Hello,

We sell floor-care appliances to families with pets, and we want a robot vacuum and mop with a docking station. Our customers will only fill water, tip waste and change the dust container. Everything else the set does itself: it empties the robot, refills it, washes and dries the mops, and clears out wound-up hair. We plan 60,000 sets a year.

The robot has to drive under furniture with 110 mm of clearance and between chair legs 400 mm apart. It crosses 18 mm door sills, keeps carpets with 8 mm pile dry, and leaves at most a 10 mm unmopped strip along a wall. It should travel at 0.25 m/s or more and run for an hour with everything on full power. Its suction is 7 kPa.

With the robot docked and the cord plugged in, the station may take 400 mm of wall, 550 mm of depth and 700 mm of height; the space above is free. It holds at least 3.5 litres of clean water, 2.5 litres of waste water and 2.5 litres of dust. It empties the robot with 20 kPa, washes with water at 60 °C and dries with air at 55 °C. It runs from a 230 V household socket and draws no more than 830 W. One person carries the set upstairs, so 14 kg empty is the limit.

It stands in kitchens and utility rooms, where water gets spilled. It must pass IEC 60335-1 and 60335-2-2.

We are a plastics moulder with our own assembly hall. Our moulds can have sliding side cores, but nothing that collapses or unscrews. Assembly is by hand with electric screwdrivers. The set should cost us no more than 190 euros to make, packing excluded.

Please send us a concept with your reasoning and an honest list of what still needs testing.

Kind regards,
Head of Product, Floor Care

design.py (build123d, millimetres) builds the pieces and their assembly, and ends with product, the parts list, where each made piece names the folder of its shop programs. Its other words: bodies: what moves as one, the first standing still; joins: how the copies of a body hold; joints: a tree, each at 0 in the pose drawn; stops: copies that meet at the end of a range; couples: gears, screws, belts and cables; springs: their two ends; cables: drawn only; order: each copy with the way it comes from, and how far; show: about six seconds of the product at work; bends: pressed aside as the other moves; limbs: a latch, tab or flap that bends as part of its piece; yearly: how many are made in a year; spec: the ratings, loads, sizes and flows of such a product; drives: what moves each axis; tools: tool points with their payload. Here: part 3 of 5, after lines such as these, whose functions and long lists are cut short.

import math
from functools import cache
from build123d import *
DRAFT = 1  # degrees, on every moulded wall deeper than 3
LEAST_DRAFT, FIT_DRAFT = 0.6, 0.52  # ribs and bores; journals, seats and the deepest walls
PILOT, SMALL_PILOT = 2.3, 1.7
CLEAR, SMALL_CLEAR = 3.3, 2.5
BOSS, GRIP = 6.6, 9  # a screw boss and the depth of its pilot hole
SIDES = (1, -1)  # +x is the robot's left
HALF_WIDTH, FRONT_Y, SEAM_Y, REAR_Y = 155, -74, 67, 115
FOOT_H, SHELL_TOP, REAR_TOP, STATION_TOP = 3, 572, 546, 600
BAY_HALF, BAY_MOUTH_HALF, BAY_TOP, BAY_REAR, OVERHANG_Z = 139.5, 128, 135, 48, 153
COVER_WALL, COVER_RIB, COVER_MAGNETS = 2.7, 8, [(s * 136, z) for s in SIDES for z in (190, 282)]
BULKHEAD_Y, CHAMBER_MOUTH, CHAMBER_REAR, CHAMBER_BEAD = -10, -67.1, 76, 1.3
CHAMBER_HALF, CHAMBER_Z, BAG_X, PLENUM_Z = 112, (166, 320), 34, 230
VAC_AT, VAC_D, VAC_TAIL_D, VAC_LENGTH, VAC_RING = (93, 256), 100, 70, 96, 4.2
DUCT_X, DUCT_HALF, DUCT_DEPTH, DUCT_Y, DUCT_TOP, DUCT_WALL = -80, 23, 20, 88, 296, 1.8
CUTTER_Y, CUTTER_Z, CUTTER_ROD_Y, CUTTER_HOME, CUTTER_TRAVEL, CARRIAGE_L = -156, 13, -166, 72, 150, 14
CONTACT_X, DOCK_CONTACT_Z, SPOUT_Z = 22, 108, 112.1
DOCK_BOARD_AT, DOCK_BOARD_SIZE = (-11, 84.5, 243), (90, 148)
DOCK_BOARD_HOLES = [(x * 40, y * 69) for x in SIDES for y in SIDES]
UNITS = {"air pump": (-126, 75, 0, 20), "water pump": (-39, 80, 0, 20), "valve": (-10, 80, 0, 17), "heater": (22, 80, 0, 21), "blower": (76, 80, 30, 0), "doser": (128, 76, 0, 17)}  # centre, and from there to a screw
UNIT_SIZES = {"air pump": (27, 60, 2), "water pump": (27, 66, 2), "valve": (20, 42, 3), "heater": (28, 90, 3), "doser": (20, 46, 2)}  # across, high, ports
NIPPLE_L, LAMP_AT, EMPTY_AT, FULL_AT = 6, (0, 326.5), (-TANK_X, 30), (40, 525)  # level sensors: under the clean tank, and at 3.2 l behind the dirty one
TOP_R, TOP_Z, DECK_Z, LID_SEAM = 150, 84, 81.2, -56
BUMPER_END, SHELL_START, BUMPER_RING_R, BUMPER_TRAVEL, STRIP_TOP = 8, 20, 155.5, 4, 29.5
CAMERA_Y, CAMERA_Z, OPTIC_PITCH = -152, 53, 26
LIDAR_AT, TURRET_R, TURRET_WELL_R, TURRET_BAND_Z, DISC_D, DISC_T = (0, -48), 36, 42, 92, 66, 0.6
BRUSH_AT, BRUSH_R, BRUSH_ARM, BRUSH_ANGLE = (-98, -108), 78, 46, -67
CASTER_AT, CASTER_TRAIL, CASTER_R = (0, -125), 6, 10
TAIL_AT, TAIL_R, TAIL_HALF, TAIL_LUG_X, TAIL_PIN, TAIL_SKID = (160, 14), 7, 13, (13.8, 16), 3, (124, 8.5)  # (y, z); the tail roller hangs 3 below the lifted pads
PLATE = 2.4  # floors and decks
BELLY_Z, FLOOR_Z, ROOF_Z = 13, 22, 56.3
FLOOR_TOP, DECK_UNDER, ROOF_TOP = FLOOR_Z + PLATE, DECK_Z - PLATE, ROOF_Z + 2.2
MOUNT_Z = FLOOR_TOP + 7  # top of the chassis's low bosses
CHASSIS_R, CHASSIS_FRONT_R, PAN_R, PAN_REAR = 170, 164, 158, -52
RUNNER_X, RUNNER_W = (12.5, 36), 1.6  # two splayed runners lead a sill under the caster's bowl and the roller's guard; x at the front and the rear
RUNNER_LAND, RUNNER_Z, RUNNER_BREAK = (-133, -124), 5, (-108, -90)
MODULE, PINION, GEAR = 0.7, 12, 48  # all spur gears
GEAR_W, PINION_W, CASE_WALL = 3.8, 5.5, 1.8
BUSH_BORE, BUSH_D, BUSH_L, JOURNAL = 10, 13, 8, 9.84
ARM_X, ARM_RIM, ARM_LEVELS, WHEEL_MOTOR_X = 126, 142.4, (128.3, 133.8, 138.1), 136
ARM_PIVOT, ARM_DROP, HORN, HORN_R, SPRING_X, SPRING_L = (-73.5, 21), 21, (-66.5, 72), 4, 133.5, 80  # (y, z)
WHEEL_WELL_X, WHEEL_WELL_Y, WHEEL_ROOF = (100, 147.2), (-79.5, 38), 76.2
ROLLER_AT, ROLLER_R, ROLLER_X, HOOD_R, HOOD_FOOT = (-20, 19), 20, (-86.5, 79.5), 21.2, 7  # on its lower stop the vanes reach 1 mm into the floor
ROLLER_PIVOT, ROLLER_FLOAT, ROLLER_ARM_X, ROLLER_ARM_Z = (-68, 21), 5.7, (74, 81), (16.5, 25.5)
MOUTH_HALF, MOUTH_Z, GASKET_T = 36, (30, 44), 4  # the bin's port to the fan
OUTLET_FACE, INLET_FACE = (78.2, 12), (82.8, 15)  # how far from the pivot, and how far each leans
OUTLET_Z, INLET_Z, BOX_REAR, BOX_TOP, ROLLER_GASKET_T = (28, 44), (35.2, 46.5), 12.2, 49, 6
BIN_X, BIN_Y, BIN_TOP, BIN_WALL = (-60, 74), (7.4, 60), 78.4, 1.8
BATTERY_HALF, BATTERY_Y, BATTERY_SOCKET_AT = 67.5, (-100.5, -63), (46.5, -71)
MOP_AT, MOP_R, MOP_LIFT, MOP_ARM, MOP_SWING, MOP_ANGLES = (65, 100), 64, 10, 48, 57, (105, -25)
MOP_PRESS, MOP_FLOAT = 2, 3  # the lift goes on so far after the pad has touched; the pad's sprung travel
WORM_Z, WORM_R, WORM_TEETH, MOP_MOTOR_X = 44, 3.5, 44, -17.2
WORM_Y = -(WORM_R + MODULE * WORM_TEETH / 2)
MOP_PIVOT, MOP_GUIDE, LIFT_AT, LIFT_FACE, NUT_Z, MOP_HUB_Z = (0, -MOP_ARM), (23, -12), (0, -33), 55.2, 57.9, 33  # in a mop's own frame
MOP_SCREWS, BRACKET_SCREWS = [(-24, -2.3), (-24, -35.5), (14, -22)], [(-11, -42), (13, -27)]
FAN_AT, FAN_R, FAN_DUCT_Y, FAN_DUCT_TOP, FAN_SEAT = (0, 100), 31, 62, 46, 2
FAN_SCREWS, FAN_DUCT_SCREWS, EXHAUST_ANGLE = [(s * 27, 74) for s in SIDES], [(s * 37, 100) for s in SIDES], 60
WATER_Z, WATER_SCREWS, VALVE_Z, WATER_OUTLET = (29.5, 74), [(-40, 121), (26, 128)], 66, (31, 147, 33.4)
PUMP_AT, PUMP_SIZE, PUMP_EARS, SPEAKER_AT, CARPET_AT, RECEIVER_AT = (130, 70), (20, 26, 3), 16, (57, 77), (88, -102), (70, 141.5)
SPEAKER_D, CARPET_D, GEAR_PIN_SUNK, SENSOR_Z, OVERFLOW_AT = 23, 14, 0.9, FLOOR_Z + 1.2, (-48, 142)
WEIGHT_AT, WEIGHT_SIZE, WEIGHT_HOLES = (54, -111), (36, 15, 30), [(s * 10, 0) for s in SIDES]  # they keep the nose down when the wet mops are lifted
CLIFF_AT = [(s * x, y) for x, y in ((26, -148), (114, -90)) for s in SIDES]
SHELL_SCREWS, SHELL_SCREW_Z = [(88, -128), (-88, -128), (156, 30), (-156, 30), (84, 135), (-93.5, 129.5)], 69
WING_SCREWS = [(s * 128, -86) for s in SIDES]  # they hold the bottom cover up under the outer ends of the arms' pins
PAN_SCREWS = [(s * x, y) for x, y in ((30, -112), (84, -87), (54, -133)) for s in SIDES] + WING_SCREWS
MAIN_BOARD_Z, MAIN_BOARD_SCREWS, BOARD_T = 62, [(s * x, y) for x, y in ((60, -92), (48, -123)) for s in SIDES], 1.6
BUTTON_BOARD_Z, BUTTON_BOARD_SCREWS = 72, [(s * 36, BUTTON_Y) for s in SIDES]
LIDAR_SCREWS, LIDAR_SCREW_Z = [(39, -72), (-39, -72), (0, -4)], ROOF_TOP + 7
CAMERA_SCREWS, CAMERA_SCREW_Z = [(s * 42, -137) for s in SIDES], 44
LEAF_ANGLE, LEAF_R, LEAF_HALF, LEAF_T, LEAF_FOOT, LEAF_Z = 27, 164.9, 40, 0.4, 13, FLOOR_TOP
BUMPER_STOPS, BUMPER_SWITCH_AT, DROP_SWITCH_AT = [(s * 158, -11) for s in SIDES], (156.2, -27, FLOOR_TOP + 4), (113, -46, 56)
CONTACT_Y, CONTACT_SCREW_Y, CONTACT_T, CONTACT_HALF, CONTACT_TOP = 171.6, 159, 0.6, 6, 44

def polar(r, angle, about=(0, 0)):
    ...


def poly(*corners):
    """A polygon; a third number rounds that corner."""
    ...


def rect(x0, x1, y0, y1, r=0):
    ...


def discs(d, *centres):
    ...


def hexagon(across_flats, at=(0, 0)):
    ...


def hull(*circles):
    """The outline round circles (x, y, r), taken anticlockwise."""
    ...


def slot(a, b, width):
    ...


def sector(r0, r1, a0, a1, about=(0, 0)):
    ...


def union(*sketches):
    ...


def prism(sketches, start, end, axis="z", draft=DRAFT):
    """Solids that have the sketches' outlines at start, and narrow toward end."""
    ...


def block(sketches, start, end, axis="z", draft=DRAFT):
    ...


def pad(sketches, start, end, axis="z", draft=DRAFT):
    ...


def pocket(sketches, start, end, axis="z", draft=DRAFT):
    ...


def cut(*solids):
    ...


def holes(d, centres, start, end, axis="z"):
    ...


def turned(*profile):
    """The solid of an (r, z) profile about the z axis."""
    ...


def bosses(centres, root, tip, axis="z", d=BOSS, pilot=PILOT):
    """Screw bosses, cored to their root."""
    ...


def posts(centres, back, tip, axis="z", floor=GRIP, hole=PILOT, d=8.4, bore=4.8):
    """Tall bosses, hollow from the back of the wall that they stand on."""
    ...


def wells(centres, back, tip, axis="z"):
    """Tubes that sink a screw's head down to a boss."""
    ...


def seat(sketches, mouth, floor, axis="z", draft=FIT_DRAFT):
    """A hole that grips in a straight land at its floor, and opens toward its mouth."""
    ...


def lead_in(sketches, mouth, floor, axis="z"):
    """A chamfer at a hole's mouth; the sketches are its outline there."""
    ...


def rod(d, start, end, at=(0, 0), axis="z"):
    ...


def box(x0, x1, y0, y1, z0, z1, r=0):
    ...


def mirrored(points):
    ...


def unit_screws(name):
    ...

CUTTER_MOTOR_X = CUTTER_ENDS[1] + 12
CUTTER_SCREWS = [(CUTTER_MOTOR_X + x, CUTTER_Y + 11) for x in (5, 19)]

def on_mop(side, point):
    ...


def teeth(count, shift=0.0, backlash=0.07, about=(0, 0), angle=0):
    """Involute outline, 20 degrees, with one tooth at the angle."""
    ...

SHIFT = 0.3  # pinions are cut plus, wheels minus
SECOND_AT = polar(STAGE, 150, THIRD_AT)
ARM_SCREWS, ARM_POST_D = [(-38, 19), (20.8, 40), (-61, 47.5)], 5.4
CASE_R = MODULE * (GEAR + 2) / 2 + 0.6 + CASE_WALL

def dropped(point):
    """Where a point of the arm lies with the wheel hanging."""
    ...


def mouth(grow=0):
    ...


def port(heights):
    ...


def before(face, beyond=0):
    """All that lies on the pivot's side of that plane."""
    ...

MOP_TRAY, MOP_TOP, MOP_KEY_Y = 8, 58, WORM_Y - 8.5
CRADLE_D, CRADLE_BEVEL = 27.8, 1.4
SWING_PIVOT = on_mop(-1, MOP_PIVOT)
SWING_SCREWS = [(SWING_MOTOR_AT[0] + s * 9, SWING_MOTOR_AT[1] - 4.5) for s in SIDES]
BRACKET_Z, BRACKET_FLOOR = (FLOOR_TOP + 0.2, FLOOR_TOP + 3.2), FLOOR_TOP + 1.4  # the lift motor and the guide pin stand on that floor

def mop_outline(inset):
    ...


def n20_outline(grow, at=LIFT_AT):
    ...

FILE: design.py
def mop_half(way):
    """Half of a mop's gearbox: upper (1) or lower (-1)."""
    wall, split, tail = 1.7, WORM_Z, MOP_MOTOR_X - 31.05
    level = lambda depth: split + way * depth
    floor, back, top = level(MOP_TRAY - wall), level(MOP_TRAY), MOP_TOP if way > 0 else MOP_HUB_Z + MOP_PRESS
    along = lambda d, x0, x1: block(discs(d, (WORM_Y, split)), x0, x1, "x", 0)
    between = lambda x0, x1, draft: block(rect(x0, x1, -70, 40), split, level(20), draft=draft)
    with BuildPart() as part:
        ears = [slot((x, y), (x, (y * 4 + WORM_Y) / 5), 5.6) if x < 0 else discs(6, (x, y)) for x, y in MOP_SCREWS]
        pad([mop_outline(0), rect(MOP_MOTOR_X, -8, WORM_Y - 5.8, WORM_Y + 6), *ears], split, back)
        bevel = tail - wall + CRADLE_BEVEL  # the motor's cradle; its bevelled end swings past the shell's wall
        add((along(CRADLE_D, 0, bevel) + block(discs(CRADLE_D, (WORM_Y, split)), bevel, tail - 5, "x", 45)) & between(MOP_MOTOR_X + wall, tail - wall, LEAST_DRAFT))
        pad(discs(16.6), back, level(2.3 + BUSH_L + 1.5), draft=LEAST_DRAFT)
        pad([discs(9.2, MOP_PIVOT), discs(8, MOP_GUIDE)], back, top, draft=LEAST_DRAFT)
        pocket(mop_outline(wall) + rect(MOP_MOTOR_X + wall, -6, WORM_Y - 4.3, WORM_Y + 4.3), split, floor)
        # inside: the worm's tip bearing, the bush's seat, the sleeves on the two guide pins and a screw's boss
        pad([rect(8, 10, WORM_Y - 3.5, WORM_Y + 3.5), discs(9.4, MOP_PIVOT), discs(8.2, MOP_GUIDE), discs(5.6, MOP_SCREWS[2])], split, floor, draft=-LEAST_DRAFT)
        pad(discs(16.4), level(2.3), floor, draft=-LEAST_DRAFT)
        cut(along(24.37, 0, tail - 5) & between(MOP_MOTOR_X + 0.1, tail - 0.1, FIT_DRAFT))
        cut(along(19, tail + 1, tail - 5), along(6.6, MOP_MOTOR_X - 1, MOP_MOTOR_X + wall + 1), along(2.2, 7, 11))
        holes(2.6, [(MOP_KEY_Y, split)], MOP_MOTOR_X - 1, MOP_MOTOR_X + wall + 0.5, "x")  # a screw in the motor's face keeps it from turning
        holes(SMALL_CLEAR if way > 0 else SMALL_PILOT, MOP_SCREWS, split, back)
        seat(discs(BUSH_D), split, level(2.3 + BUSH_L))
        lead_in(discs(BUSH_D + 1), level(2.3), back)
        holes(BUSH_BORE + 0.4, [(0, 0)], split, level(20))
        seat([discs(5.2, MOP_PIVOT), discs(4.2, MOP_GUIDE)], split, top)
        if way > 0:  # a tower over the lift motor carries the nut
            pad(n20_outline(2.4), back, NUT_Z + 1.7)
            pad(discs(11.6, LIFT_AT), NUT_Z + 1.7, NUT_Z + 4.8)
            seat(hexagon(7.05, LIFT_AT), NUT_Z - 0.3, NUT_Z + 3.2)
            holes(4.6, [LIFT_AT], NUT_Z, NUT_Z + 4.8)
        pocket(n20_outline(0.8), split, NUT_Z - 0.1 if way > 0 else back, draft=LEAST_DRAFT)
    return part.part


def make_mop_case():
    return mop_half(-1)


def make_mop_case_top():
    return mop_half(1)


def bracket(swings):
    low, high = BRACKET_Z if swings else (FLOOR_TOP, BRACKET_Z[1])
    with BuildPart() as part:
        pad(hull((*MOP_PIVOT, 7.5), (*MOP_GUIDE, 6), (-4, -29, 7)), low, high)
        if swings:  # the sector that the swing motor turns
            for inner, top in ((3, high), (13, low + 4.8)):
                pad(teeth(GEAR, -SHIFT, about=MOP_PIVOT) & sector(inner, 20, -138.75, -48.75, MOP_PIVOT), low, top, draft=0)
        else:
            pad([slot(p, (p[0] / 3, p[1]), 7) for p in BRACKET_SCREWS], low, high)
            pad(discs(5.4, *BRACKET_SCREWS), high, MOP_HUB_Z - 3)
            holes(SMALL_PILOT, BRACKET_SCREWS, low, MOP_HUB_Z)
        pad([discs(9.6, MOP_PIVOT), discs(8.4, MOP_GUIDE)], high, MOP_HUB_Z)
        pad(n20_outline(1.7), low, MOP_HUB_Z, draft=LEAST_DRAFT)
        seat([n20_outline(0.04), discs(3.92, MOP_GUIDE)], MOP_HUB_Z, BRACKET_FLOOR)
        seat(discs(4.92, MOP_PIVOT), MOP_HUB_Z, low)
        lead_in([n20_outline(0.5), discs(5.7, MOP_PIVOT), discs(4.7, MOP_GUIDE)], MOP_HUB_Z, low)
        pocket(rect(5, 9, LIFT_AT[1] - 3.5, LIFT_AT[1] + 0.5), MOP_HUB_Z, high + 0.5)  # lead of the lift motor
    return part.part


def make_mop_bracket():
    return bracket(False)


def make_swing_bracket():
    return bracket(True)


CARRIER_TOP, CLOTH_T, TAPE_T = 9, 5, 0.5
SOCKET_Z, SPINDLE_TOP, PLUG_L = (CARRIER_TOP + MOP_FLOAT, 24), WORM_Z + BUSH_L + 2.5, 6
MOP_SPRING_D, MOP_SPRING_WIRE, MOP_SPRING_L = 4.6, 0.5, SPINDLE_TOP - PLUG_L - SOCKET_Z[1] - 3


def make_mop_spindle():  # worm wheel, journals and hexagon socket in one
    low, high = WORM_Z - 2, WORM_Z + 2
    with BuildPart() as part:
        pad(teeth(WORM_TEETH, 0, 0.35, angle=-90), low, high, draft=0)
        pocket(discs(24.6) - discs(13), high, high - 1.8)
        pad(discs(JOURNAL), low, SPINDLE_TOP, draft=FIT_DRAFT)
        pad(discs(JOURNAL), low, SOCKET_Z[0], draft=FIT_DRAFT)
        pocket(hexagon(6), SOCKET_Z[0], SOCKET_Z[1] - 1.8, draft=FIT_DRAFT)
        lead_in(discs(7.4), SOCKET_Z[0], SOCKET_Z[1])
        holes(4.4, [(0, 0)], SOCKET_Z[1] - 2, SOCKET_Z[1])  # the magnet slides in the bore, and the spring presses it down on this ledge
        seat(discs(5.2), SPINDLE_TOP, SOCKET_Z[1])
        seat(discs(5.92), SPINDLE_TOP, SPINDLE_TOP - PLUG_L)
    return part.part


STEM_TOP = SOCKET_Z[1] - 1.88


def make_mop_spring():  # 2.6 N on the ledge, 3.4 N on the floor
    with BuildPart() as part:
        with BuildSketch():
            Circle(MOP_SPRING_D / 2)
            Circle(MOP_SPRING_D / 2 - MOP_SPRING_WIRE, mode=Mode.SUBTRACT)
        extrude(amount=MOP_SPRING_L)
    return part.part


def drip_windows():
    return [sector(24, 50, a + 7, a + 53) for a in range(0, 360, 60)]


def make_mop_carrier():  # its stem slides in the spindle's socket
    top = CLOTH_T + 2
    with BuildPart() as part:
        add(turned((0, top - 2), (12.2, top - 2), (12.3, 2), (14.2, 2), (14.3, CLOTH_T), (MOP_R - 3, CLOTH_T), (MOP_R - 3.1, CARRIER_TOP - 0.5), (MOP_R - 4.8, CARRIER_TOP - 0.5), (MOP_R - 4.9, top), (5, top), (4.9, CARRIER_TOP), (0, CARRIER_TOP)))
        pocket(drip_windows(), CLOTH_T, top)  # water drips through
        with PolarLocations(0, 6):
            add(block(rect(4, MOP_R - 4, -0.7, 0.7), top, CARRIER_TOP - 0.5))
        pad(hexagon(5.8), CARRIER_TOP, STEM_TOP - MOP_FLOAT, draft=LEAST_DRAFT)
        pad(discs(4.2), STEM_TOP - MOP_FLOAT, STEM_TOP)
        holes(SMALL_PILOT, [(0, 0)], 0, STEM_TOP)
    return part.part


def make_hook_tape():  # self-adhesive; its hooks lie in the cloth's loops
    with BuildPart() as part:
        pad(discs(2 * MOP_R - 7) - discs(30), 0, TAPE_T)
        holes(26, [polar(37, a) for a in range(30, 360, 60)], 0, TAPE_T)  # under the carrier's windows
    return part.part


def make_mop_cloth():
    with BuildPart() as part:
        with BuildSketch():
            Circle(MOP_R)
            Circle(14, mode=Mode.SUBTRACT)
        extrude(amount=CLOTH_T)
    return part.part


# ---------------------------------------------------------------- robot: chassis
FORK_X = (WHEEL_WELL_X[0] + 3.7, ARM_X + 4.2)  # the cheeks that take an arm's pivot


def wheel_well(side, grow):
    (inner, outer), (front, rear) = WHEEL_WELL_X, WHEEL_WELL_Y
    (near, far), step = FORK_X, ARM_PIVOT[0] + 4.1 - grow
    corners = [(inner - grow, step), (near - grow, step), (near - grow, front - grow), (far + grow, front - grow), (far + grow, step), (outer - 2 + 0.4 * grow, step), (outer + grow, step + 2 + 0.6 * grow), (outer + grow, rear + grow), (inner - grow, rear + grow)]
    return poly(*[(side * x, y) for x, y in corners])


def roller_bay(grow):
    return rect(-WHEEL_WELL_X[0] + 2 - grow, WHEEL_WELL_X[0] - 1.4 + grow, BATTERY_Y[1] + 3 - grow, BIN_Y[0] - 0.4)


def saddle_slot(at):
    """Takes a 4 mm pin from below."""
    y, z = at
    return poly((y - 2.15, z - 6), (y + 2.15, z - 6), (y + 2.05, z + 2.05, 2), (y - 2.05, z + 2.05, 2))


def sensor_outline(at, grow):
    return rect(at[0] - 8 - grow, at[0] + 8 + grow, at[1] - 4 - grow, at[1] + 4 + grow, 1 + grow)


def socket_outline(grow):
    return rect(-4 - grow, 4 + grow, -5 - grow, 5 + grow, 2 + grow)


def leaf_place(side):
    return Location((0, 0, LEAF_Z), (0, 0, side * LEAF_ANGLE)) * Pos(0, -LEAF_R)


def leaf_screws():
    return [tuple((leaf_place(s) * Pos(0, LEAF_FOOT)).position)[:2] for s in SIDES]


def switch_holes(at, side):
    return [(side * (at[0] + dx), at[1]) for dx in (-3.25, 3.25)]


def brush_screws():
    return [(BRUSH_AT[0] + s * 19, BRUSH_AT[1]) for s in SIDES]


def weight_screws():
    return mirrored([(WEIGHT_AT[0] + x, WEIGHT_AT[1] + y) for x, y in WEIGHT_HOLES])


def pump_screws():
    return [(PUMP_AT[0], PUMP_AT[1] + s * PUMP_EARS) for s in SIDES]


WHEEL_SADDLES = [(FORK_X[0] - 4.7, FORK_X[0]), (FORK_X[1], FORK_X[1] + 4.7)]
ROLLER_SADDLE = (ROLLER_ARM_X[1] + 0.4, ROLLER_ARM_X[1] + 8.6)
SADDLE_FOOT = ARM_PIVOT[1] - 1.6
SPRING_HOOK_Y = HORN[0] + 1.8 + SPRING_L
ARM_STOP_X, ARM_STOP_AT = (ARM_X + 0.6, ARM_X + 2.4), ARM_SCREWS[1]  # the body rests on each arm's rear post, behind the axle


def tail_side_holes():
    """What the slides of the chassis's mould pierce: (sketches, from x, to x)."""
    return [([discs(TAIL_PIN + 0.3, TAIL_AT)], s * (TAIL_LUG_X[1] + 0.5), s * (TAIL_LUG_X[0] - 0.5)) for s in SIDES]


def make_chassis():
    wall = 2
    with BuildPart() as part:
        pad(union(discs(2 * CHASSIS_FRONT_R), discs(2 * CHASSIS_R) & rect(-200, 200, SHELL_START + 2.5, 200)), FLOOR_Z, FLOOR_TOP)
        # wheel wells, roller bay and battery pocket open downward; the bin's well opens upward
        battery = lambda grow: rect(-BATTERY_HALF - 0.8 - grow, BATTERY_HALF + 0.8 + grow, BATTERY_Y[0] - 0.8 - grow, BATTERY_Y[1] + 0.8 + grow, 1 + grow)
        pad([wheel_well(s, wall) for s in SIDES], FLOOR_Z, DECK_UNDER - 0.2, draft=LEAST_DRAFT)
        cheeks = [rect(a, b, 0, BIN_Y[0] + 1.6) for a, b in ((BIN_X[1] + 1, WHEEL_WELL_X[0] - 0.5), (BIN_X[0] - 1, 0.5 - WHEEL_WELL_X[0]))]
        pad(union(roller_bay(wall), battery(wall), *cheeks), FLOOR_Z, ROOF_TOP, draft=LEAST_DRAFT)
        bin_well = lambda grow: rect(BIN_X[0] - 0.4 - grow, BIN_X[1] + 0.4 + grow, -10, BIN_Y[1] + 0.4 + grow, 3 + grow)
        add((block(bin_well(1.5), DECK_UNDER - 0.2, FLOOR_TOP, draft=-LEAST_DRAFT) - block(bin_well(0), DECK_UNDER, FLOOR_TOP, draft=LEAST_DRAFT))
            & block(rect(-100, 100, BIN_Y[0] - 2, 80) - rect(-MOUTH_HALF - 7, MOUTH_HALF + 7, 40, 90), FLOOR_TOP, DECK_UNDER, draft=LEAST_DRAFT))
        pocket([wheel_well(s, 0) for s in SIDES], FLOOR_Z, WHEEL_ROOF, draft=LEAST_DRAFT)
        pocket([roller_bay(0), battery(0)], FLOOR_Z, ROOF_Z, draft=LEAST_DRAFT)
        pocket(rect(BIN_X[0] + 0.4, BIN_X[1] - 0.4, 0, BIN_Y[0] + 0.2), FLOOR_Z, ROOF_Z, draft=LEAST_DRAFT)
        pocket(rect(-MOUTH_HALF - 7, MOUTH_HALF + 7, 0, BOX_REAR + 4.2), FLOOR_Z, FLOOR_TOP)
        pocket(rect(32, WHEEL_WELL_X[0] - 1.8, BATTERY_Y[1] + 3.4, -14, 2), ROOF_Z, ROOF_TOP)  # for the roller's motor
        pocket([rect(s * (ROLLER_ARM_X[0] - 0.8), s * (ROLLER_ARM_X[1] + 0.4), ROLLER_PIVOT[0] - 6, BATTERY_Y[1] + 5) for s in SIDES], FLOOR_Z, 29, draft=LEAST_DRAFT)
        # saddles of the pivot pins
        pad([rect(s * a, s * b, ARM_PIVOT[0] - 4, ARM_PIVOT[0] + 4) for s in SIDES for a, b in WHEEL_SADDLES], SADDLE_FOOT, ARM_PIVOT[1] + 4.6, draft=LEAST_DRAFT)
        pad([rect(s * ROLLER_SADDLE[0], s * (ROLLER_SADDLE[1] + 1.6), ROLLER_PIVOT[0] - 4.4, ROLLER_PIVOT[0] + 4.4) for s in SIDES], SADDLE_FOOT, ROLLER_PIVOT[1] + 4.6, draft=0)
        for s in SIDES:
            pocket(saddle_slot(ARM_PIVOT), s * (WHEEL_SADDLES[0][0] + 1.6), s * (WHEEL_SADDLES[1][1] - 1.6), "x", 0)
            pocket(saddle_slot(ROLLER_PIVOT), s * ROLLER_SADDLE[0], s * ROLLER_SADDLE[1], "x", 0)
        # in each wheel well: the arm's two stops, the spring's hook and slot, the drop switch's bosses and the leads' hole
        pad([rect(s * ARM_X, s * (ARM_X + 2.6), dropped(HORN)[0] + HORN_R, SECOND_AT[0] + 4) for s in SIDES], SECOND_AT[1] + CASE_R + 0.5, WHEEL_ROOF + 0.5, draft=-LEAST_DRAFT)
        post_top = ARM_STOP_AT[1] + ARM_POST_D / 2 + (ARM_RIM - ARM_STOP_X[0]) * math.tan(math.radians(LEAST_DRAFT))
        pad([rect(s * ARM_STOP_X[0], s * ARM_STOP_X[1], ARM_STOP_AT[0] - 1, WHEEL_WELL_Y[1] + 0.5) for s in SIDES], post_top, WHEEL_ROOF + 0.5, draft=-LEAST_DRAFT)
        hook = poly(*[(SPRING_HOOK_Y + y, z) for y, z in ((0, WHEEL_ROOF + 0.5), (0.1, HORN[1] - 5.6), (4.6, HORN[1] - 5.6), (4.6, HORN[1] - 4), (3.5, HORN[1] - 3.2), (3.4, WHEEL_ROOF + 0.5))])
        add([block(hook, -160, 160, "x", 0) & post for post in prism([rect(s * (SPRING_X - 1.6), s * (SPRING_X + 1.6), 0, 40) for s in SIDES], WHEEL_ROOF + 0.5, 60, draft=LEAST_DRAFT)])
        pocket([rect(s * (SPRING_X - 1.9), s * (SPRING_X + 1.9), SPRING_HOOK_Y + 3.4, SPRING_HOOK_Y + 5.6) for s in SIDES], WHEEL_ROOF, DECK_UNDER)  # frees the barb's steel
        pocket([rect(s * (SPRING_X - 3.9), s * (SPRING_X + 3.9), HORN[0] - 1, SPRING_HOOK_Y - 0.1) for s in SIDES], WHEEL_ROOF, DECK_UNDER)
        pocket([rect(s * (WHEEL_WELL_X[0] - 4), s * (WHEEL_WELL_X[0] + 11), -65, -53) for s in SIDES], DECK_UNDER, 66)
        bosses([p for s in SIDES for p in switch_holes(DROP_SWITCH_AT, s)], WHEEL_ROOF + 0.5, DROP_SWITCH_AT[2] + 5.8, d=4.6, pilot=SMALL_PILOT)
        # caster tower
        pocket(discs(40.4, CASTER_AT), FLOOR_Z, FLOOR_TOP)
        add(Pos(CASTER_AT) * turned((20.2, FLOOR_Z), (22.4, FLOOR_Z), (22.3, FLOOR_TOP + 2.2), (6.5, FLOOR_TOP + 2.2), (6.3, 32.4), (4.4, 32.4), (4.2, 43), (2.1, 43), (2.1, 30.1), (4.4, 30.1), (4.5, FLOOR_TOP), (20.2, FLOOR_TOP)))
        # lugs of the tail roller, and a skid that leads it over sills
        (y, z), (near, far), (toe, low) = TAIL_AT, TAIL_LUG_X, TAIL_SKID
        lug = block(poly((y - 5.5, FLOOR_Z), (y - 4.5, z - 4.5, 4), (y + 4.5, z - 4.5, 4), (y + 5.5, FLOOR_Z)), -20, 20, "x", 0)
        add([lug & cheek for cheek in prism([rect(s * near, s * far, toe, CHASSIS_R) for s in SIDES], low, FLOOR_Z, draft=-LEAST_DRAFT)])
        for sketches, start, end in tail_side_holes():
            pocket(sketches, start, end, "x", 0)
        skid = poly((toe, FLOOR_Z), (y - TAIL_R - 2.5, low), (y - TAIL_R - 1, low), (y - TAIL_R - 0.8, FLOOR_Z))
        add(block(skid, -5, 5, "x", 0) & block(rect(-0.9, 0.9, 0, CHASSIS_R), low, FLOOR_Z, draft=-LEAST_DRAFT))
        # ways for the mop spindles, their pivots, the side brush, the drip holes and the battery's lead
        start = MOP_ANGLES[1] + 90
        swung = [polar(MOP_ARM, a, SWING_PIVOT) for a in (start, start + MOP_SWING)]
        pocket([union(sector(MOP_ARM - 6, MOP_ARM + 6, start, start + MOP_SWING, SWING_PIVOT), discs(12.02, *swung)), discs(12, MOP_AT), discs(12, BRUSH_AT), discs(5.2, *DRIPS), discs(7.6, OVERFLOW_AT), discs(CLEAR, *weight_screws())], FLOOR_Z, FLOOR_TOP)
        pad(discs(10, SWING_PIVOT), FLOOR_Z, FLOOR_Z - 2.4)
        holes(5.2, [SWING_PIVOT, on_mop(1, MOP_PIVOT)], FLOOR_Z - 2.4, FLOOR_TOP)
        holes(SMALL_CLEAR, [on_mop(1, p) for p in BRACKET_SCREWS], FLOOR_Z, FLOOR_TOP)
        pocket(Pos(BATTERY_SOCKET_AT) * socket_outline(0.05), ROOF_Z, ROOF_TOP)
        # sleeves for the floor sensors and the speaker
        pad([*[sensor_outline(at, 1.6) for at in CLIFF_AT], discs(CARPET_D + 3.4, CARPET_AT), discs(SPEAKER_D + 3, SPEAKER_AT) - discs(SPEAKER_D + 0.1, SPEAKER_AT)], FLOOR_TOP, FLOOR_TOP + 3)
        sensors = lambda grow: [*[sensor_outline(at, grow) for at in CLIFF_AT], discs(CARPET_D + 2 * grow, CARPET_AT)]
        seat(sensors(0.05), FLOOR_TOP + 3, SENSOR_Z)
        lead_in(sensors(0.45), FLOOR_TOP + 3, SENSOR_Z)
        pocket(sensors(-0.7), FLOOR_Z, SENSOR_Z)
        holes(5, [SPEAKER_AT, *[polar(7, a, SPEAKER_AT) for a in range(0, 360, 60)]], FLOOR_Z, FLOOR_TOP)
        # bosses
        bosses(brush_screws() + pump_screws() + FAN_DUCT_SCREWS + WATER_SCREWS + [RECEIVER_AT], FLOOR_Z + 1.2, MOUNT_Z)
        bosses(SWING_SCREWS, FLOOR_TOP, MOUNT_Z, d=5.2, pilot=SMALL_PILOT)
        bosses(LIDAR_SCREWS, ROOF_Z + 1.2, LIDAR_SCREW_Z)
        pad(discs(5.4, *MAIN_BOARD_SCREWS[:2]), ROOF_TOP, MAIN_BOARD_Z)
        holes(SMALL_PILOT, MAIN_BOARD_SCREWS[:2], ROOF_Z + 1, MAIN_BOARD_Z)  # blind, over the battery
        posts(MAIN_BOARD_SCREWS[2:], FLOOR_Z, MAIN_BOARD_Z, floor=5, hole=SMALL_PILOT, d=7.4, bore=4.2)
        pad([rect(s * 114, s * 120, -100.2, -99) for s in SIDES], MAIN_BOARD_Z, FLOOR_Z + 1, draft=-FIT_DRAFT)  # props under the main board's wings
        posts(CAMERA_SCREWS, FLOOR_Z, CAMERA_SCREW_Z)
        wells(SHELL_SCREWS, FLOOR_Z, SHELL_SCREW_Z)
        pad(discs(BOSS, *PAN_SCREWS, *BUMPER_STOPS), FLOOR_TOP, FLOOR_TOP + 5.5)
        pad(discs(BOSS, *mirrored([(CONTACT_X, CONTACT_SCREW_Y)])), FLOOR_Z, FLOOR_Z - 4)
        pad(discs(5.6, *leaf_screws()), FLOOR_Z, FLOOR_Z - 2.4)
        switches = [p for s in SIDES for p in switch_holes(BUMPER_SWITCH_AT, s)]
        pad([slot(*switch_holes(BUMPER_SWITCH_AT, s), 4.6) for s in SIDES], FLOOR_TOP, BUMPER_SWITCH_AT[2])
        holes(PILOT, PAN_SCREWS + BUMPER_STOPS + mirrored([(CONTACT_X, CONTACT_SCREW_Y)]), FLOOR_Z - 4, FLOOR_TOP + 5.5)
        holes(SMALL_PILOT, switches + leaf_screws(), FLOOR_Z - 2.4, BUMPER_SWITCH_AT[2])
        # ribs stiffen the floor outside the wheel wells
        pad([rect(s * (WHEEL_WELL_X[1] + 1), s * 160, y - 0.7, y + 0.7) for s in SIDES for y in (-48, 4)], FLOOR_TOP, FLOOR_TOP + 7, draft=LEAST_DRAFT)
    return part.part


DRIPS = [(52, 130), (-51, 123)]
WEIGHT_THREAD = 6


def make_counterweight():
    with BuildPart() as part:
        Box(*WEIGHT_SIZE, align=(Align.CENTER, Align.CENTER, Align.MIN))
        holes(3, WEIGHT_HOLES, 0, WEIGHT_THREAD)
        holes(2.5, WEIGHT_HOLES, WEIGHT_THREAD, WEIGHT_THREAD + 2)
    return part.part


def pan_body(inset):
    """Its chin slopes up past 20 mm, and lifts the nose at a sill."""
    flat, chin, rim = 126 - inset / 10, 149 - 0.3 * inset, PAN_R - 1.7 * inset
    cone = turned((0, BELLY_Z + inset), (flat, BELLY_Z + inset), (chin, BELLY_Z + 3.2 + inset), (rim - 0.05, FLOOR_Z - 0.9 + 0.4 * inset), (rim, FLOOR_Z), (0, FLOOR_Z))
    cheeks = turned((0, BELLY_Z + inset), (flat, BELLY_Z + inset), (chin, BELLY_Z + 3.2 + inset), (PAN_R - inset + 0.1, BELLY_Z + 4.4 + inset), (PAN_R - inset + 0.2, FLOOR_Z), (0, FLOOR_Z))  # deeper under the arms' pivots
    between = lambda front: block(rect(-200, 200, front, PAN_REAR - inset), FLOOR_Z, 0, draft=DRAFT)
    return (cone & between(-200)) + (cheeks & between(WHEEL_WELL_Y[0] - 3 + inset))


def make_bottom_cover():
    wall = 2
    with BuildPart() as part:
        add(pan_body(0))
        nose, heel = (1 - PAN_R, FLOOR_Z - 0.9), PAN_REAR - 0.5
        humps = [poly(nose, *[(y, RUNNER_Z, 6) for y in RUNNER_LAND], (RUNNER_BREAK[0], BELLY_Z), (RUNNER_BREAK[0], nose[1])),
                 poly((RUNNER_BREAK[1], BELLY_Z), (heel - 2, HOOD_FOOT), (heel - 0.1, HOOD_FOOT, 1), (heel, BELLY_Z))]
        runners = prism([slot((s * RUNNER_X[0], -PAN_R), (s * RUNNER_X[1], PAN_REAR), RUNNER_W) for s in SIDES], RUNNER_Z, FLOOR_Z, draft=-LEAST_DRAFT)
        add([hump & runner for hump in prism(humps, -40, 40, "x", 0) for runner in runners])
        cut(pan_body(wall))
        inside = pan_body(1)
        add([p & inside for p in prism(discs(39, CASTER_AT), FLOOR_Z - 0.7, 0, draft=-DRAFT)])
        # pads that keep the pivot pins in their saddles
        pads = [rect(s * (a + 1.4), s * (b - 0.2), ARM_PIVOT[0] - 3, ARM_PIVOT[0] + 3) for s in SIDES for a, b in WHEEL_SADDLES] + [rect(s * (ROLLER_SADDLE[0] + 3), s * (ROLLER_SADDLE[0] + 5), ROLLER_PIVOT[0] - 4, ROLLER_PIVOT[0] + 4) for s in SIDES]
        add([p & inside for p in prism(pads, ARM_PIVOT[1] - 2.05, 0, draft=-LEAST_DRAFT)])
        add([w & pan_body(0.5) for w in prism([discs(9 if p in WING_SCREWS else 10.4, p) for p in PAN_SCREWS], FLOOR_Z, 0, draft=-DRAFT)])
        pocket(discs(6.8, *PAN_SCREWS), FLOOR_Z - PLATE, 0, draft=-DRAFT)
        holes(CLEAR, PAN_SCREWS, 0, FLOOR_Z)
        notches = [poly(*[(s * x, y) for x, y in ((99.6, -40), (99.6, -69), (FORK_X[0], -69), (FORK_X[0], WHEEL_WELL_Y[0]), (FORK_X[1], WHEEL_WELL_Y[0]), (FORK_X[1], -69), (146, -69), (160, -40))]) for s in SIDES]
        pocket([*notches, discs(35, CASTER_AT), discs(23, BRUSH_AT), discs(13, CARPET_AT), discs(8, *SHELL_SCREWS[:2]), discs(6.2, *leaf_screws()), *[sensor_outline(at, 0.3) for at in CLIFF_AT]], FLOOR_Z, 0, draft=-LEAST_DRAFT)
        pocket([rect(s * (ROLLER_ARM_X[1] - 4), s * (ROLLER_ARM_X[1] + 1), PAN_REAR - 4, PAN_REAR + 1) for s in SIDES], ROLLER_ARM_Z[0], FLOOR_Z, draft=-DRAFT)
    return part.part


LEAF_BEND, LEAF_NECK, LEAF_TOE, LEAF_BAND = 4 * LEAF_T, 6, LEAF_FOOT + 4.5, (3, 9)


def make_bumper_spring():  # flat foot on z = 0, leaf upright on y = 0
    t, r = LEAF_T, LEAF_BEND
    with BuildPart() as part:
        with BuildSketch(Plane.YZ):
            add(poly((0, 0, r + t), (LEAF_TOE, 0), (LEAF_TOE, t), (t, t, r), (t, 4), (0, 4)))
        extrude(amount=LEAF_NECK, both=True)
        pad(rect(-LEAF_HALF, LEAF_HALF, *LEAF_BAND, 1), 0, t, "y")
        holes(SMALL_CLEAR, [(0, LEAF_FOOT)], 0, t)
    return part.part

CONTACT_LEAN, CONTACT_TOE = 85, CONTACT_SCREW_Y - CONTACT_Y - 5


def make_contact():  # flat foot on z = 0, face toward +y
    t, foot, high = CONTACT_T, CONTACT_TOE, CONTACT_TOP - FLOOR_TOP
    lean = math.radians(CONTACT_LEAN)
    tip = polar(high, 180 - CONTACT_LEAN)
    with BuildPart() as part:
        with BuildSketch(Plane.YZ):
            add(poly((foot, 0), (0, 0, 2 * t), tip, polar(t, 270 - CONTACT_LEAN, tip), (-t / math.tan(lean / 2), t, t), (foot, t)))
        extrude(amount=CONTACT_HALF, both=True)
        holes(CLEAR, [(0, CONTACT_SCREW_Y - CONTACT_Y)], 0, t)
    return part.part


DOCK_LEAF = dict(t=0.3, r=0.9, half=4.5, eye=5, legs=(8, 18.6, 6), turns=(27, -60))


def dock_leaf_path():
    """Corners of the leaf's back in (y, z), from its eye down."""
    points, way = [(0, DOCK_LEAF["eye"]), (0, -DOCK_LEAF["legs"][0])], -90
    for leg, turn in zip(DOCK_LEAF["legs"][1:], DOCK_LEAF["turns"]):
        way -= turn
        points.append(polar(leg, way, points[-1]))
    return points


def make_dock_contact():
    t, r, (first, second) = DOCK_LEAF["t"], DOCK_LEAF["r"], DOCK_LEAF["turns"]
    a, b, c, d = dock_leaf_path()
    mitre = lambda p, before, turn: polar(t / math.cos(math.radians(turn / 2)), 180 - before - turn / 2, p)
    with BuildPart() as part:
        with BuildSketch(Plane.YZ):
            add(poly(a, (*b, r + t), (*c, r), d, mitre(d, first + second, 0), (*mitre(c, first, second), r + t), (*mitre(b, 0, first), r), mitre(a, 0, 0)))
        extrude(amount=DOCK_LEAF["half"], both=True)
        holes(CLEAR, [(0, 0)], 0, -t, "y")
    return part.part


# ---------------------------------------------------------------- robot: air and water
def bin_plan(inset):
    return rect(BIN_X[0] + inset, BIN_X[1] - inset, BIN_Y[0] + inset, BIN_Y[1] - inset, max(3.5 - inset, 1))


FILTER_HALF, FILTER_Y, FILTER_TOP, FLAP_AT = 45, (47, 54.8), 58, (55, 28)


BARB_X, BARB_Z = sum(BIN_X) / 2, BIN_TOP - 4  # of the lid's two catches


def bin_side_holes():
    """The catch's window in each long wall, and the port to the fan: (sketches, from y, to y)."""
    window = rect(BARB_X - 4.4, BARB_X + 4.4, BARB_Z - 2.6, BARB_Z + 0.2)
    return [([window], BIN_Y[0] - 1, BIN_Y[0] + 3), ([mouth(), window], BIN_Y[1] + 1, BIN_Y[1] - 2.75)]


def make_bin():  # 300 ml
    floor = FLOOR_TOP + BIN_WALL
    with BuildPart() as part:
        pad(bin_plan(0), BIN_TOP, FLOOR_TOP)
        cut(before(INLET_FACE), block(bin_plan(BIN_WALL), BIN_TOP, floor) - before(INLET_FACE, BIN_WALL))
        pocket(port(INLET_Z), BIN_Y[0], BIN_Y[0] + 10, "y", 0)
        rails = [poly(*[(s * x, y) for x, y in ((FILTER_HALF + 0.1, BIN_Y[1] - 1.5), (FILTER_HALF + 2.3, BIN_Y[1] - 1.5), (FILTER_HALF + 2.3, FILTER_Y[0] - 2.3), (FILTER_HALF - 3, FILTER_Y[0] - 2.3), (FILTER_HALF - 3, FILTER_Y[0] - 0.1), (FILTER_HALF + 0.1, FILTER_Y[0] - 0.1))]) for s in SIDES]
        pad(rails, floor - 0.5, FILTER_TOP, draft=LEAST_DRAFT)
        for sketches, start, end in bin_side_holes():
            pocket(sketches, start, end, "y", 0)
    return part.part


FLAP_HALF, FLAP_T, FLAP_SPAN, FLAP_ROOT = MOUTH_HALF - 0.4, 0.5, (-7.6, 10), 3.3  # along the inlet's face


def make_inlet_flap():  # shuts the bin at rest; the robot's fan bends it inward, the station's outward
    with BuildPart() as part:
        pad(rect(-FLAP_HALF, FLAP_HALF, *FLAP_SPAN, 1), 0, FLAP_T)
    return part.part


def make_filter_seal():
    low = FLOOR_TOP + BIN_WALL + 0.1
    with BuildPart() as part:
        pad(rect(2.2 - FILTER_HALF, FILTER_HALF - 2.2, low, FILTER_TOP, 2) - rect(8.2 - FILTER_HALF, FILTER_HALF - 8.2, low + 3.6, FILTER_TOP - 7, 2), 0, GASKET_T, draft=0)
    return part.part


def make_bin_lid():
    with BuildPart() as part:
        pad(bin_plan(0), BIN_TOP, BIN_TOP + 2)
        pad(bin_plan(BIN_WALL + 0.15) - bin_plan(BIN_WALL + 1.5), BIN_TOP, BIN_TOP - 3)
        for y, inward in zip(BIN_Y, SIDES):  # a tab covers each window and bears the barb; the notch over it frees the mould
            deep = lambda inset: y + inward * (BIN_WALL + inset)
            pad(rect(BARB_X - 7, BARB_X + 7, deep(0.2), deep(1.5)), BIN_TOP - 3, BARB_Z - 3.5, draft=LEAST_DRAFT)
            pad(poly((deep(0.5), BARB_Z), (deep(-0.6), BARB_Z), (deep(-0.6), BARB_Z - 0.5), (deep(0.5), BARB_Z - 2.4)), BARB_X - 4, BARB_X + 4, "x", 0)
            pocket(rect(BARB_X - 4.4, BARB_X + 4.4, deep(-2.5), deep(0.2)), BARB_Z, BIN_TOP + 2, draft=0)
        pad([rect(s * 25 - 0.8, s * 25 + 0.8, FILTER_Y[0] + 1, FILTER_Y[1] - 1) for s in SIDES], BIN_TOP, FILTER_TOP + 0.1, draft=LEAST_DRAFT)
        # two finger cups
        pad(discs(21, (-14, 28), (14, 28)), BIN_TOP, BIN_TOP - 8, draft=3)
        pocket(discs(17.8, (-14, 28), (14, 28)), BIN_TOP + 2, BIN_TOP - 6.3, draft=3)
        pocket([discs(3, FLAP_AT), *[sector(4, 10, a + 12, a + 78, FLAP_AT) for a in range(0, 360, 90)]], BIN_TOP, BIN_TOP + 2)
    return part.part


def make_emptying_flap():  # its rim presses on the lid, so that only the station's suction opens it
    with BuildPart() as part:
        add(turned((0, -2.2), (3, -2.2), (12.5, -1), (12.5, 0.3), (11.3, 0.3), (10.5, 0), (1.5, 0), (1.5, 2.05), (2.1, 2.05), (1.2, 2.6), (0, 2.7)))
    return part.part


def fan_duct_plan(inset):
    half = MOUTH_HALF + 3 - inset
    return hull((half - 3, FAN_DUCT_Y + 3 + inset, 3), (*FAN_AT, FAN_R - 1 - inset), (3 - half, FAN_DUCT_Y + 3 + inset, 3))


def make_fan_duct():
    wall = 1.8
    with BuildPart() as part:
        pad(fan_duct_plan(0), FLOOR_TOP, FAN_DUCT_TOP, draft=LEAST_DRAFT)
        pad(rect(-MOUTH_HALF - 5.5, MOUTH_HALF + 5.5, FAN_DUCT_Y - 0.1, FAN_DUCT_Y + 2.1), FLOOR_TOP, MOUTH_Z[1] + 5, draft=LEAST_DRAFT)
        pad([slot(p, (p[0] * 0.8, p[1]), 9) for p in FAN_DUCT_SCREWS], MOUNT_Z, MOUNT_Z + PLATE)
        pad([rect(s * 26, s * 33.2, FAN_AT[1] - 4.5, FAN_AT[1] + 4.5) for s in SIDES], MOUNT_Z, FLOOR_TOP, draft=LEAST_DRAFT)
        pocket(fan_duct_plan(wall), FLOOR_TOP, FAN_DUCT_TOP - wall, draft=LEAST_DRAFT)
        pad(discs(BOSS, *FAN_SCREWS), FAN_DUCT_TOP, FAN_DUCT_TOP - 6)
        pad(discs(BOSS, *FAN_SCREWS), FAN_DUCT_TOP, FAN_DUCT_TOP + FAN_SEAT)
        holes(PILOT, FAN_SCREWS, FAN_DUCT_TOP - 6, FAN_DUCT_TOP + FAN_SEAT)
        holes(CLEAR, FAN_DUCT_SCREWS, MOUNT_Z, MOUNT_Z + PLATE)
        holes(32, [FAN_AT], FAN_DUCT_TOP - wall, FAN_DUCT_TOP)
        pocket(mouth(-0.5), FAN_DUCT_Y - 1, FAN_DUCT_Y + 3, "y", 0)
    return part.part


def make_fan_seat():
    with BuildPart() as part:
        with BuildSketch():
            Circle(25)
            Circle(17, mode=Mode.SUBTRACT)
        extrude(amount=3)
    return part.part


NOZZLE = Location((*FAN_AT, 59), (0, 0, EXHAUST_ANGLE)) * Pos(31.5, -14) * Rot(0, 90, 0) * Rot(0, 0, 90)  # z along the blast, y up


def make_exhaust():
    wall, grip, flare, end = 1.6, 5, 18, 31.5
    section = lambda z, w, h: Plane.XY.offset(z) * rect(-w, w, -h, h, 2)
    with BuildPart() as part:
        loft([section(0, 10 + wall, 9 + wall), section(grip, 10.1 + wall, 9.1 + wall), section(flare, 11.5 + wall, 14 + wall), section(end, 11.7 + wall, 14.2 + wall)], ruled=True)
        loft([section(0, 9.98, 8.98), section(grip, 10.03, 9.03), section(flare, 11.5, 14), section(end, 11.7, 14.2)], ruled=True, mode=Mode.SUBTRACT)
    return part.part


def make_exhaust_foam():
    with BuildPart() as part:
        pad(rect(-12, 12, -14.5, 14.5, 2), 0, 10, draft=0)
    return part.part


def water_plan(inset):
    return discs(2 * (163.5 - inset)) & poly((inset - 86, 128 + inset), (-38 - inset / 2, 128 + inset), (-33 - inset / 2, 134 + inset), (17 - inset / 2, 134 + inset), (37 - inset, 170), (inset - 86, 170))


def make_water_tank():  # 100 ml
    (low, high), wall = WATER_Z, 1.6
    with BuildPart() as part:
        pad(water_plan(0), high, low, draft=LEAST_DRAFT)
        ears = [slot(WATER_SCREWS[0], (WATER_SCREWS[0][0] - 3, 130), 8.6), slot(WATER_SCREWS[1], (16, 138), 8.6)]
        pad(ears, MOUNT_Z, MOUNT_Z + PLATE)
        add([column & block(water_plan(-0.5), MOUNT_Z, high, draft=LEAST_DRAFT) for column in prism(ears, MOUNT_Z, high, draft=0)])
        pad(discs(3.6, WATER_OUTLET[1:]), WATER_OUTLET[0] - 9, WATER_OUTLET[0], "x")  # spigot for the pump's hose
        pocket(water_plan(wall), high, low + wall, draft=LEAST_DRAFT)
        # an overflow pipe vents the tank, and leads what is too much through the chassis to the wash tray
        pad(discs(7.6, OVERFLOW_AT), low + 1, high - 1.5, draft=FIT_DRAFT)
        pad(discs(7.2, OVERFLOW_AT), low + 1, FLOOR_Z, draft=FIT_DRAFT)
        pocket(discs(4.8, OVERFLOW_AT), FLOOR_Z, high - 1.5, draft=FIT_DRAFT)
        holes(1.4, [WATER_OUTLET[1:]], WATER_OUTLET[0] - 12, WATER_OUTLET[0], "x")
        holes(CLEAR, WATER_SCREWS, MOUNT_Z, MOUNT_Z + PLATE)
        holes(7, [(0, VALVE_Z)], 161, 166, "y")
    return part.part


def make_water_lid():
    (low, high), wall = WATER_Z, 1.6
    with BuildPart() as part:
        pad(water_plan(0), high, high + wall)
        pad(water_plan(wall + 0.15) - water_plan(wall + 1.3), high, high - 2)
    return part.part


def make_refill_valve():  # a funnel that catches the spout, and a duckbill that its water opens; its shut lips are drawn as a bore
    with BuildPart() as part:
        add(turned((2.3, -0.2), (5.6, 2.8), (6.4, 2.8), (6.4, 0), (3.55, 0), (3.55, -1.75), (4.1, -1.75), (3.2, -3.6), (1.6, -8), (0.7, -8), (2.3, -2.5)))
    return part.part


def main_board_outline():
    half = [(26, -89), (40, -81), (54, -81), (54, -65), (95, -65), (95, -83), (126, -83), (126, -96), (108, -119), (80, -119), (76, -131)]
    return half + [(-x, y) for x, y in reversed(half)]


# Keyed plugs on the boards: centre and turn.
MAIN_PLUGS = {
    "battery": (68, -73, 270), "roller": (47, -85.5, 0), "dosing pump": (66, -83, 0), "dock receiver": (106.5, -93, 0), "carpet sensor": (100, -114.5, 0), "buttons": (50, -106, 90),
    "fan": (-61, -70, 0), "contacts": (-71.5, -70.5, 0), "swing": (-63, -78.5, 0), "speaker": (-106.5, -87, 0), "side brush": (-100, -114.5, 0), "lidar": (-46, -86, 0), "camera": (-30, -127, 0),
    **{f"{hand} {name}": (s * x, y, turn) for s, hand in zip(SIDES, ("left", "right")) for name, (x, y, turn) in
       {"mop": (81.5, -68.8, 0), "lift": (83, -81, 0), "wheel": (91, -90, 90), "drop": (99.5, -87, 0), "side cliff": (114, -87, 0), "bumper": (121, -87, 0), "front cliff": (63, -127, 0)}.items()}}
BUTTON_PLUG = (26.5, 5.6, 180)
DOCK_PLUGS = {
    "mains": (-38.5, -54, 90), "dryer heat": (-38.5, -22, 90), "water heater": (-38.5, -1, 90), "suction": (-38.5, 20, 90),
    "dryer fan": (3, -69, 0), "doser": (11.5, -69, 0), "valve": (20, -69, 0), "contacts": (29.5, -68.5, 0), "water pump": (40, -58, 90), "air pump": (40, -48, 90), "cutter": (40, -38.5, 90), "beacon": (40, -27, 90),
    "bag switch": (40, -6, 90), "lamp": (40, 14, 90), "clean level": (40, 23, 90), "dirty level": (40, 33, 90), "tray level": (40, 4, 90)}


def make_main_board():
    with BuildPart() as part:
        pad(poly(*[(x, y, 1.5) for x, y in main_board_outline()]), 0, BOARD_T)
        holes(2.7, MAIN_BOARD_SCREWS, 0, BOARD_T)
    return part.part


BUTTON_BOARD_SIZE = (82, 20)


def make_button_board():
    with BuildPart() as part:
        pad(rect(-BUTTON_BOARD_SIZE[0] / 2, BUTTON_BOARD_SIZE[0] / 2, -BUTTON_BOARD_SIZE[1] / 2, BUTTON_BOARD_SIZE[1] / 2, 2), 0, BOARD_T)
        holes(2.7, [(x, 0) for x, y in BUTTON_BOARD_SCREWS], 0, BOARD_T)
    return part.part


def make_dock_board():
    with BuildPart() as part:
        pad(rect(-DOCK_BOARD_SIZE[0] / 2, DOCK_BOARD_SIZE[0] / 2, -DOCK_BOARD_SIZE[1] / 2, DOCK_BOARD_SIZE[1] / 2, 2), 0, BOARD_T)
        holes(2.7, DOCK_BOARD_HOLES, 0, BOARD_T)
    return part.part


# ---------------------------------------------------------------- bought parts unless named in the skin
@cache
def make_screw(d, length, head=1.9, high=0.83):
    """Pan head with a cross recess; the shank points to -z."""
    r, h = round(d * head, 1) / 2, d * high
    with BuildPart() as part:
        add(turned((0, -length), (0.1 * d, -length), (d / 2, 0.8 * d - length), (d / 2, 0), (r, 0), (r, 0.55 * h), (0.65 * r, h), (0, h)))
        pocket(rect(-0.55 * r, 0.55 * r, -0.1 * d, 0.1 * d) + rect(-0.1 * d, 0.1 * d, -0.55 * r, 0.55 * r), h, 0.4 * h)
    return part.part


@cache
def make_pin(d, length):
    with BuildPart() as part:
        rod(d, 0, length)
        chamfer(part.edges().filter_by(GeomType.CIRCLE), 0.2)
    return part.part


def make_ring(outside, inside, length):
    with BuildPart() as part:
        pad(discs(outside) - discs(inside), 0, length, draft=0)
    return part.part


def make_nut(d=4, across_flats=7, high=3.2):
    with BuildPart() as part:
        pad(hexagon(across_flats) - discs(d), 0, high, draft=0)
    return part.part


def make_foot():
    with BuildPart() as part:
        add(turned((0, 0), (6, 0), (5, -FOOT_H), (0, -FOOT_H)))
    return part.part


def make_motor_can(d, length, boss, holes_apart=0, encoder=False):
    """A brushed motor; its face on z = 0, the shaft toward +z."""
    with BuildPart() as part:
        add(turned((1.05, -length), (d / 2, -length, 0.8), (d / 2, 0, 0.8), (boss / 2, 0), (boss / 2, 1.5), (1.05, 1.5)))
        if holes_apart:
            holes(2.5, [(s * holes_apart / 2, 0) for s in SIDES], 0, -3.5)
        if encoder:
            pad(discs(d - 2) - discs(4), -length, -length - 1)
    return part.part


def make_pinion_shaft(count, start, tail, disc=0):
    """A motor's shaft with its pressed pinion, and the encoder's magnet."""
    with BuildPart() as part:
        rod(2, -tail, start + GEAR_W)
        pad(teeth(count, SHIFT), start, start + GEAR_W, draft=0)
        if disc:
            rod(disc, -tail, 2 - tail)
    return part.part


def make_worm_shaft():
    """A mop motor's shaft with its pressed right-hand worm; z = 0 at the motor's face."""
    pitch, turns, middle = math.pi * MODULE, 5, -MOP_MOTOR_X
    root, tip, flank = WORM_R - 1.25 * MODULE, WORM_R + MODULE - 0.05, math.tan(math.radians(20))
    angle = lambda r: 360 * (pitch / 4 + (WORM_R - r) * flank) / pitch
    with BuildSketch() as section:
        with BuildLine():
            for s in SIDES:
                Spline(*[polar(r, s * angle(r)) for r in (root + (tip - root) * k / 6 for k in range(7))])
            ThreePointArc(polar(tip, -angle(tip)), (tip, 0), polar(tip, angle(tip)))
            ThreePointArc(polar(root, angle(root)), (-root, 0), polar(root, -angle(root)))
        make_face()
    with BuildPart() as part:
        start = middle - pitch * turns / 2
        add(Solid.extrude_linear_with_rotation(Pos(0, 0, start) * section.face(), (0, 0, start), (0, 0, pitch * turns), 360 * turns))
        rod(2, -28, middle + 10)
    return part.part


def make_n20(length=29.4):
    """N20 gearmotor with its Hall encoder; the output toward +z."""
    with BuildPart() as part:
        box(-6, 6, -5, 5, -9, 0)
        pad(discs(12) & rect(-6, 6, -5, 5), -9, 5 - length, draft=0)
        box(-6, 6, -5, 5, -length, 5 - length)
        holes(3.1, [(0, 0)], 0, -8)
    return part.part


def make_swing_motor():
    with BuildPart() as part:
        add(make_n20())
        pad(rect(-12, 12, -1.5, 7.5, 2) - discs(3.1), 0, -1)
        holes(SMALL_CLEAR, [(s * 9, 4.5) for s in SIDES], 0, -1)
    return part.part


def make_swing_pinion():
    with BuildPart() as part:
        rod(3, -7.9, 3)
        pad(teeth(PINION, SHIFT), 2, MOUNT_Z - BRACKET_Z[0], draft=0)
    return part.part


def make_cutter_motor():  # its output along -x
    with BuildPart() as part:
        add(Rot(0, -90, 0) * Rot(0, 0, 90) * make_n20())
        box(1, 23, 4, 14.5, -1, 0, 1)
        holes(SMALL_CLEAR, [(x - CUTTER_MOTOR_X, y - CUTTER_Y) for x, y in CUTTER_SCREWS], -1, 0)
    return part.part


def make_lead_screw(length):
    with BuildPart() as part:
        rod(3, -7.9, 0.3)
        rod(4, 0.3, length)
    return part.part


def eared(ears, z, width=9):
    """A unit's mounting strap between two screws."""
    pad(slot(*ears, width), z, z + 2)
    holes(CLEAR, ears, z, z + 2)


def make_brush_drive():
    with BuildPart() as part:
        rod(28, FLOOR_TOP + 0.3, 39)
        rod(20, 39, 58, (0, 3))
        rod(11.6, FLOOR_Z - 2, FLOOR_TOP + 0.3)
        eared([(s * 19, 0) for s in SIDES], MOUNT_Z)
        holes(6.1, [(0, 0)], FLOOR_Z - 2, 30)
    return part.part


def make_brush_shaft():
    with BuildPart() as part:
        rod(6, 15.6, 29.9)
        box(-2.5, 2.5, -2.5, 2.5, 12.2, 15.6)
        holes(3, [(0, 0)], 12.2, 19)
    return part.part


def make_lidar_base():
    ears = [(x - LIDAR_AT[0], y - LIDAR_AT[1]) for x, y in LIDAR_SCREWS]
    with BuildPart() as part:
        pad(hull((0, 0, 36), (-47, 0, 12)), ROOF_TOP + 1.5, 69, draft=0)
        rod(64, 69, DECK_Z - 1.2)
        rod(22, 69, 76, (-47, 0))
        pad([slot(p, (p[0] * 0.6, p[1] * 0.6), 9) for p in ears], LIDAR_SCREW_Z, LIDAR_SCREW_Z + 2)
        holes(CLEAR, ears, LIDAR_SCREW_Z, LIDAR_SCREW_Z + 2)
        holes(20.1, [(0, 0)], 72, DECK_Z)
    return part.part


LIDAR_EYE, LIDAR_EYE_Z = -75, 87.5


def make_lidar_head():
    with BuildPart() as part:
        rod(20, 72, DECK_Z)
        rod(65, DECK_Z - 0.7, 94)
        with Locations(Rot(0, 0, LIDAR_EYE)):
            add(block(discs(6, (0, LIDAR_EYE_Z)), 28, 34, "x", 0), mode=Mode.SUBTRACT)
    return part.part


def make_camera_module():
    ears = [(x, y - CAMERA_Y) for x, y in CAMERA_SCREWS]
    with BuildPart() as part:
        pad(rect(-35, 35, CAMERA_Z - 13.4, CAMERA_Z + 13.4, 2.5), 0, 18, "y", 0)
        eared(ears, CAMERA_SCREW_Z, 8)
        holes(12, [(s * OPTIC_PITCH, CAMERA_Z) for s in SIDES], 0, 2, "y")
        holes(8, [(0, CAMERA_Z)], 0, 2, "y")
    return part.part


def make_optic(d):
    with BuildPart() as part:
        add(turned((0, 0), (d / 2, 0), (d / 2, 1.8), (d / 2 - 1, 1.8), (d / 4, 0.8), (d / 6, 1.5), (0, 1.8)))
    return part.part


def make_fan_case():
    low = FAN_DUCT_TOP + FAN_SEAT
    with BuildPart() as part:
        add(turned((16, low), (FAN_R, low, 3), (FAN_R, 69, 5), (16, 69), (16, 52)))
        add(Pos(-FAN_AT[0], -FAN_AT[1]) * NOZZLE * block(rect(-10, 10, -9, 9, 2), -24, 5, draft=0))
        ears = [(x - FAN_AT[0], y - FAN_AT[1]) for x, y in FAN_SCREWS]
        pad([slot(p, (p[0] * 0.6, p[1] * 0.6), 9) for p in ears], low, low + 2)
        holes(CLEAR, ears, low, low + 2)
        holes(56, [(0, 0)], low + 2, 64)
        cut(Pos(-FAN_AT[0], -FAN_AT[1]) * NOZZLE * block(rect(-8.5, 8.5, -7.5, 4.5, 1), -24, 5, draft=0))
        pad(discs(34) - discs(5.1), 64, 69, draft=0)
    return part.part


def make_fan_rotor():
    with BuildPart() as part:
        rod(5, 61, 70)
        rod(27, 69.1, 76)
        rod(50, 62, 63.5)
        with PolarLocations(0, 9):
            add(block(poly((9, 0), (24, -6), (24, -5), (9, 1)), 62, 52, draft=0))
    return part.part


def nipples(d, count):
    return [polar(d / 3, 360 * k / count) for k in range(count)]


def make_upright_unit(ears, d, high, ports, nipple=5):
    """A pump, valve or heater that stands on a strap, with its hose nipples on top."""
    with BuildPart() as part:
        eared(ears, 0, 8)
        rod(d - 2.6, 0, high * 0.6)
        rod(d, high * 0.6, high)
        pad(discs(nipple, *nipples(d, ports)), high, high + NIPPLE_L, draft=0)
    return part.part


def make_station_unit(name):
    x, y = UNITS[name][:2]
    return make_upright_unit([(a - x, b - y) for a, b in unit_screws(name)], *UNIT_SIZES[name])


def make_blower():
    x, y = UNITS["blower"][:2]
    with BuildPart() as part:
        eared([(a - x, b - y) for a, b in unit_screws("blower")], 0, 8)
        box(-22, 22, -14, 4, 0, 8)
        pad(discs(72, (-6, 40)) & rect(-28, 29, 0, 90), -24, 24, "x", 0)
        pad(rect(-25, 25, 39, 63, 2), -20, BAY_REAR + 3.3 - y, "y", 0)
    return part.part


def make_vacuum_motor():
    with BuildPart() as part:
        add(turned((17, 0), (VAC_D / 2, 0, 6), (VAC_D / 2, 42, 3), (VAC_TAIL_D / 2, 44), (VAC_TAIL_D / 2, VAC_LENGTH, 2), (0, VAC_LENGTH), (0, 12), (17, 12)))
    return part.part


def make_bag():
    (low, high), front, collar = CHAMBER_Z, FRONT_Y + COVER_WALL + COVER_RIB + 0.3, CHAMBER_REAR - 6
    with BuildPart() as part:
        pad(rect(3 - CHAMBER_HALF, BAG_X - 3, low + 1.6, high - 3, 14), front, collar + 1, "y", 0)
        pocket(rect(4 - CHAMBER_HALF, BAG_X - 4, low + 2.6, high - 4, 13), front + 1, collar - 2, "y", 0)
        pocket(rect(DUCT_X - DUCT_HALF, DUCT_X + DUCT_HALF, DUCT_TOP - DUCT_DEPTH, DUCT_TOP), collar - 2, collar + 1, "y")
    return part.part


def make_block(x, y, z, r=1):
    with BuildPart() as part:
        box(-x / 2, x / 2, -y / 2, y / 2, 0, z, r)
    return part.part


def make_detergent():
    with BuildPart() as part:
        pad(rect(-34.5, 34.5, 0, 58, 8), -22, 22, "y", 0)
        rod(18, -22, -25, (0, 42), "y")
    return part.part


def make_switch():
    with BuildPart() as part:
        box(-6.4, 6.4, -3.25, 3.25, 0, 5.8)
        holes(SMALL_CLEAR, [(s * 3.25, 0) for s in SIDES], 0, 5.8)
    return part.part
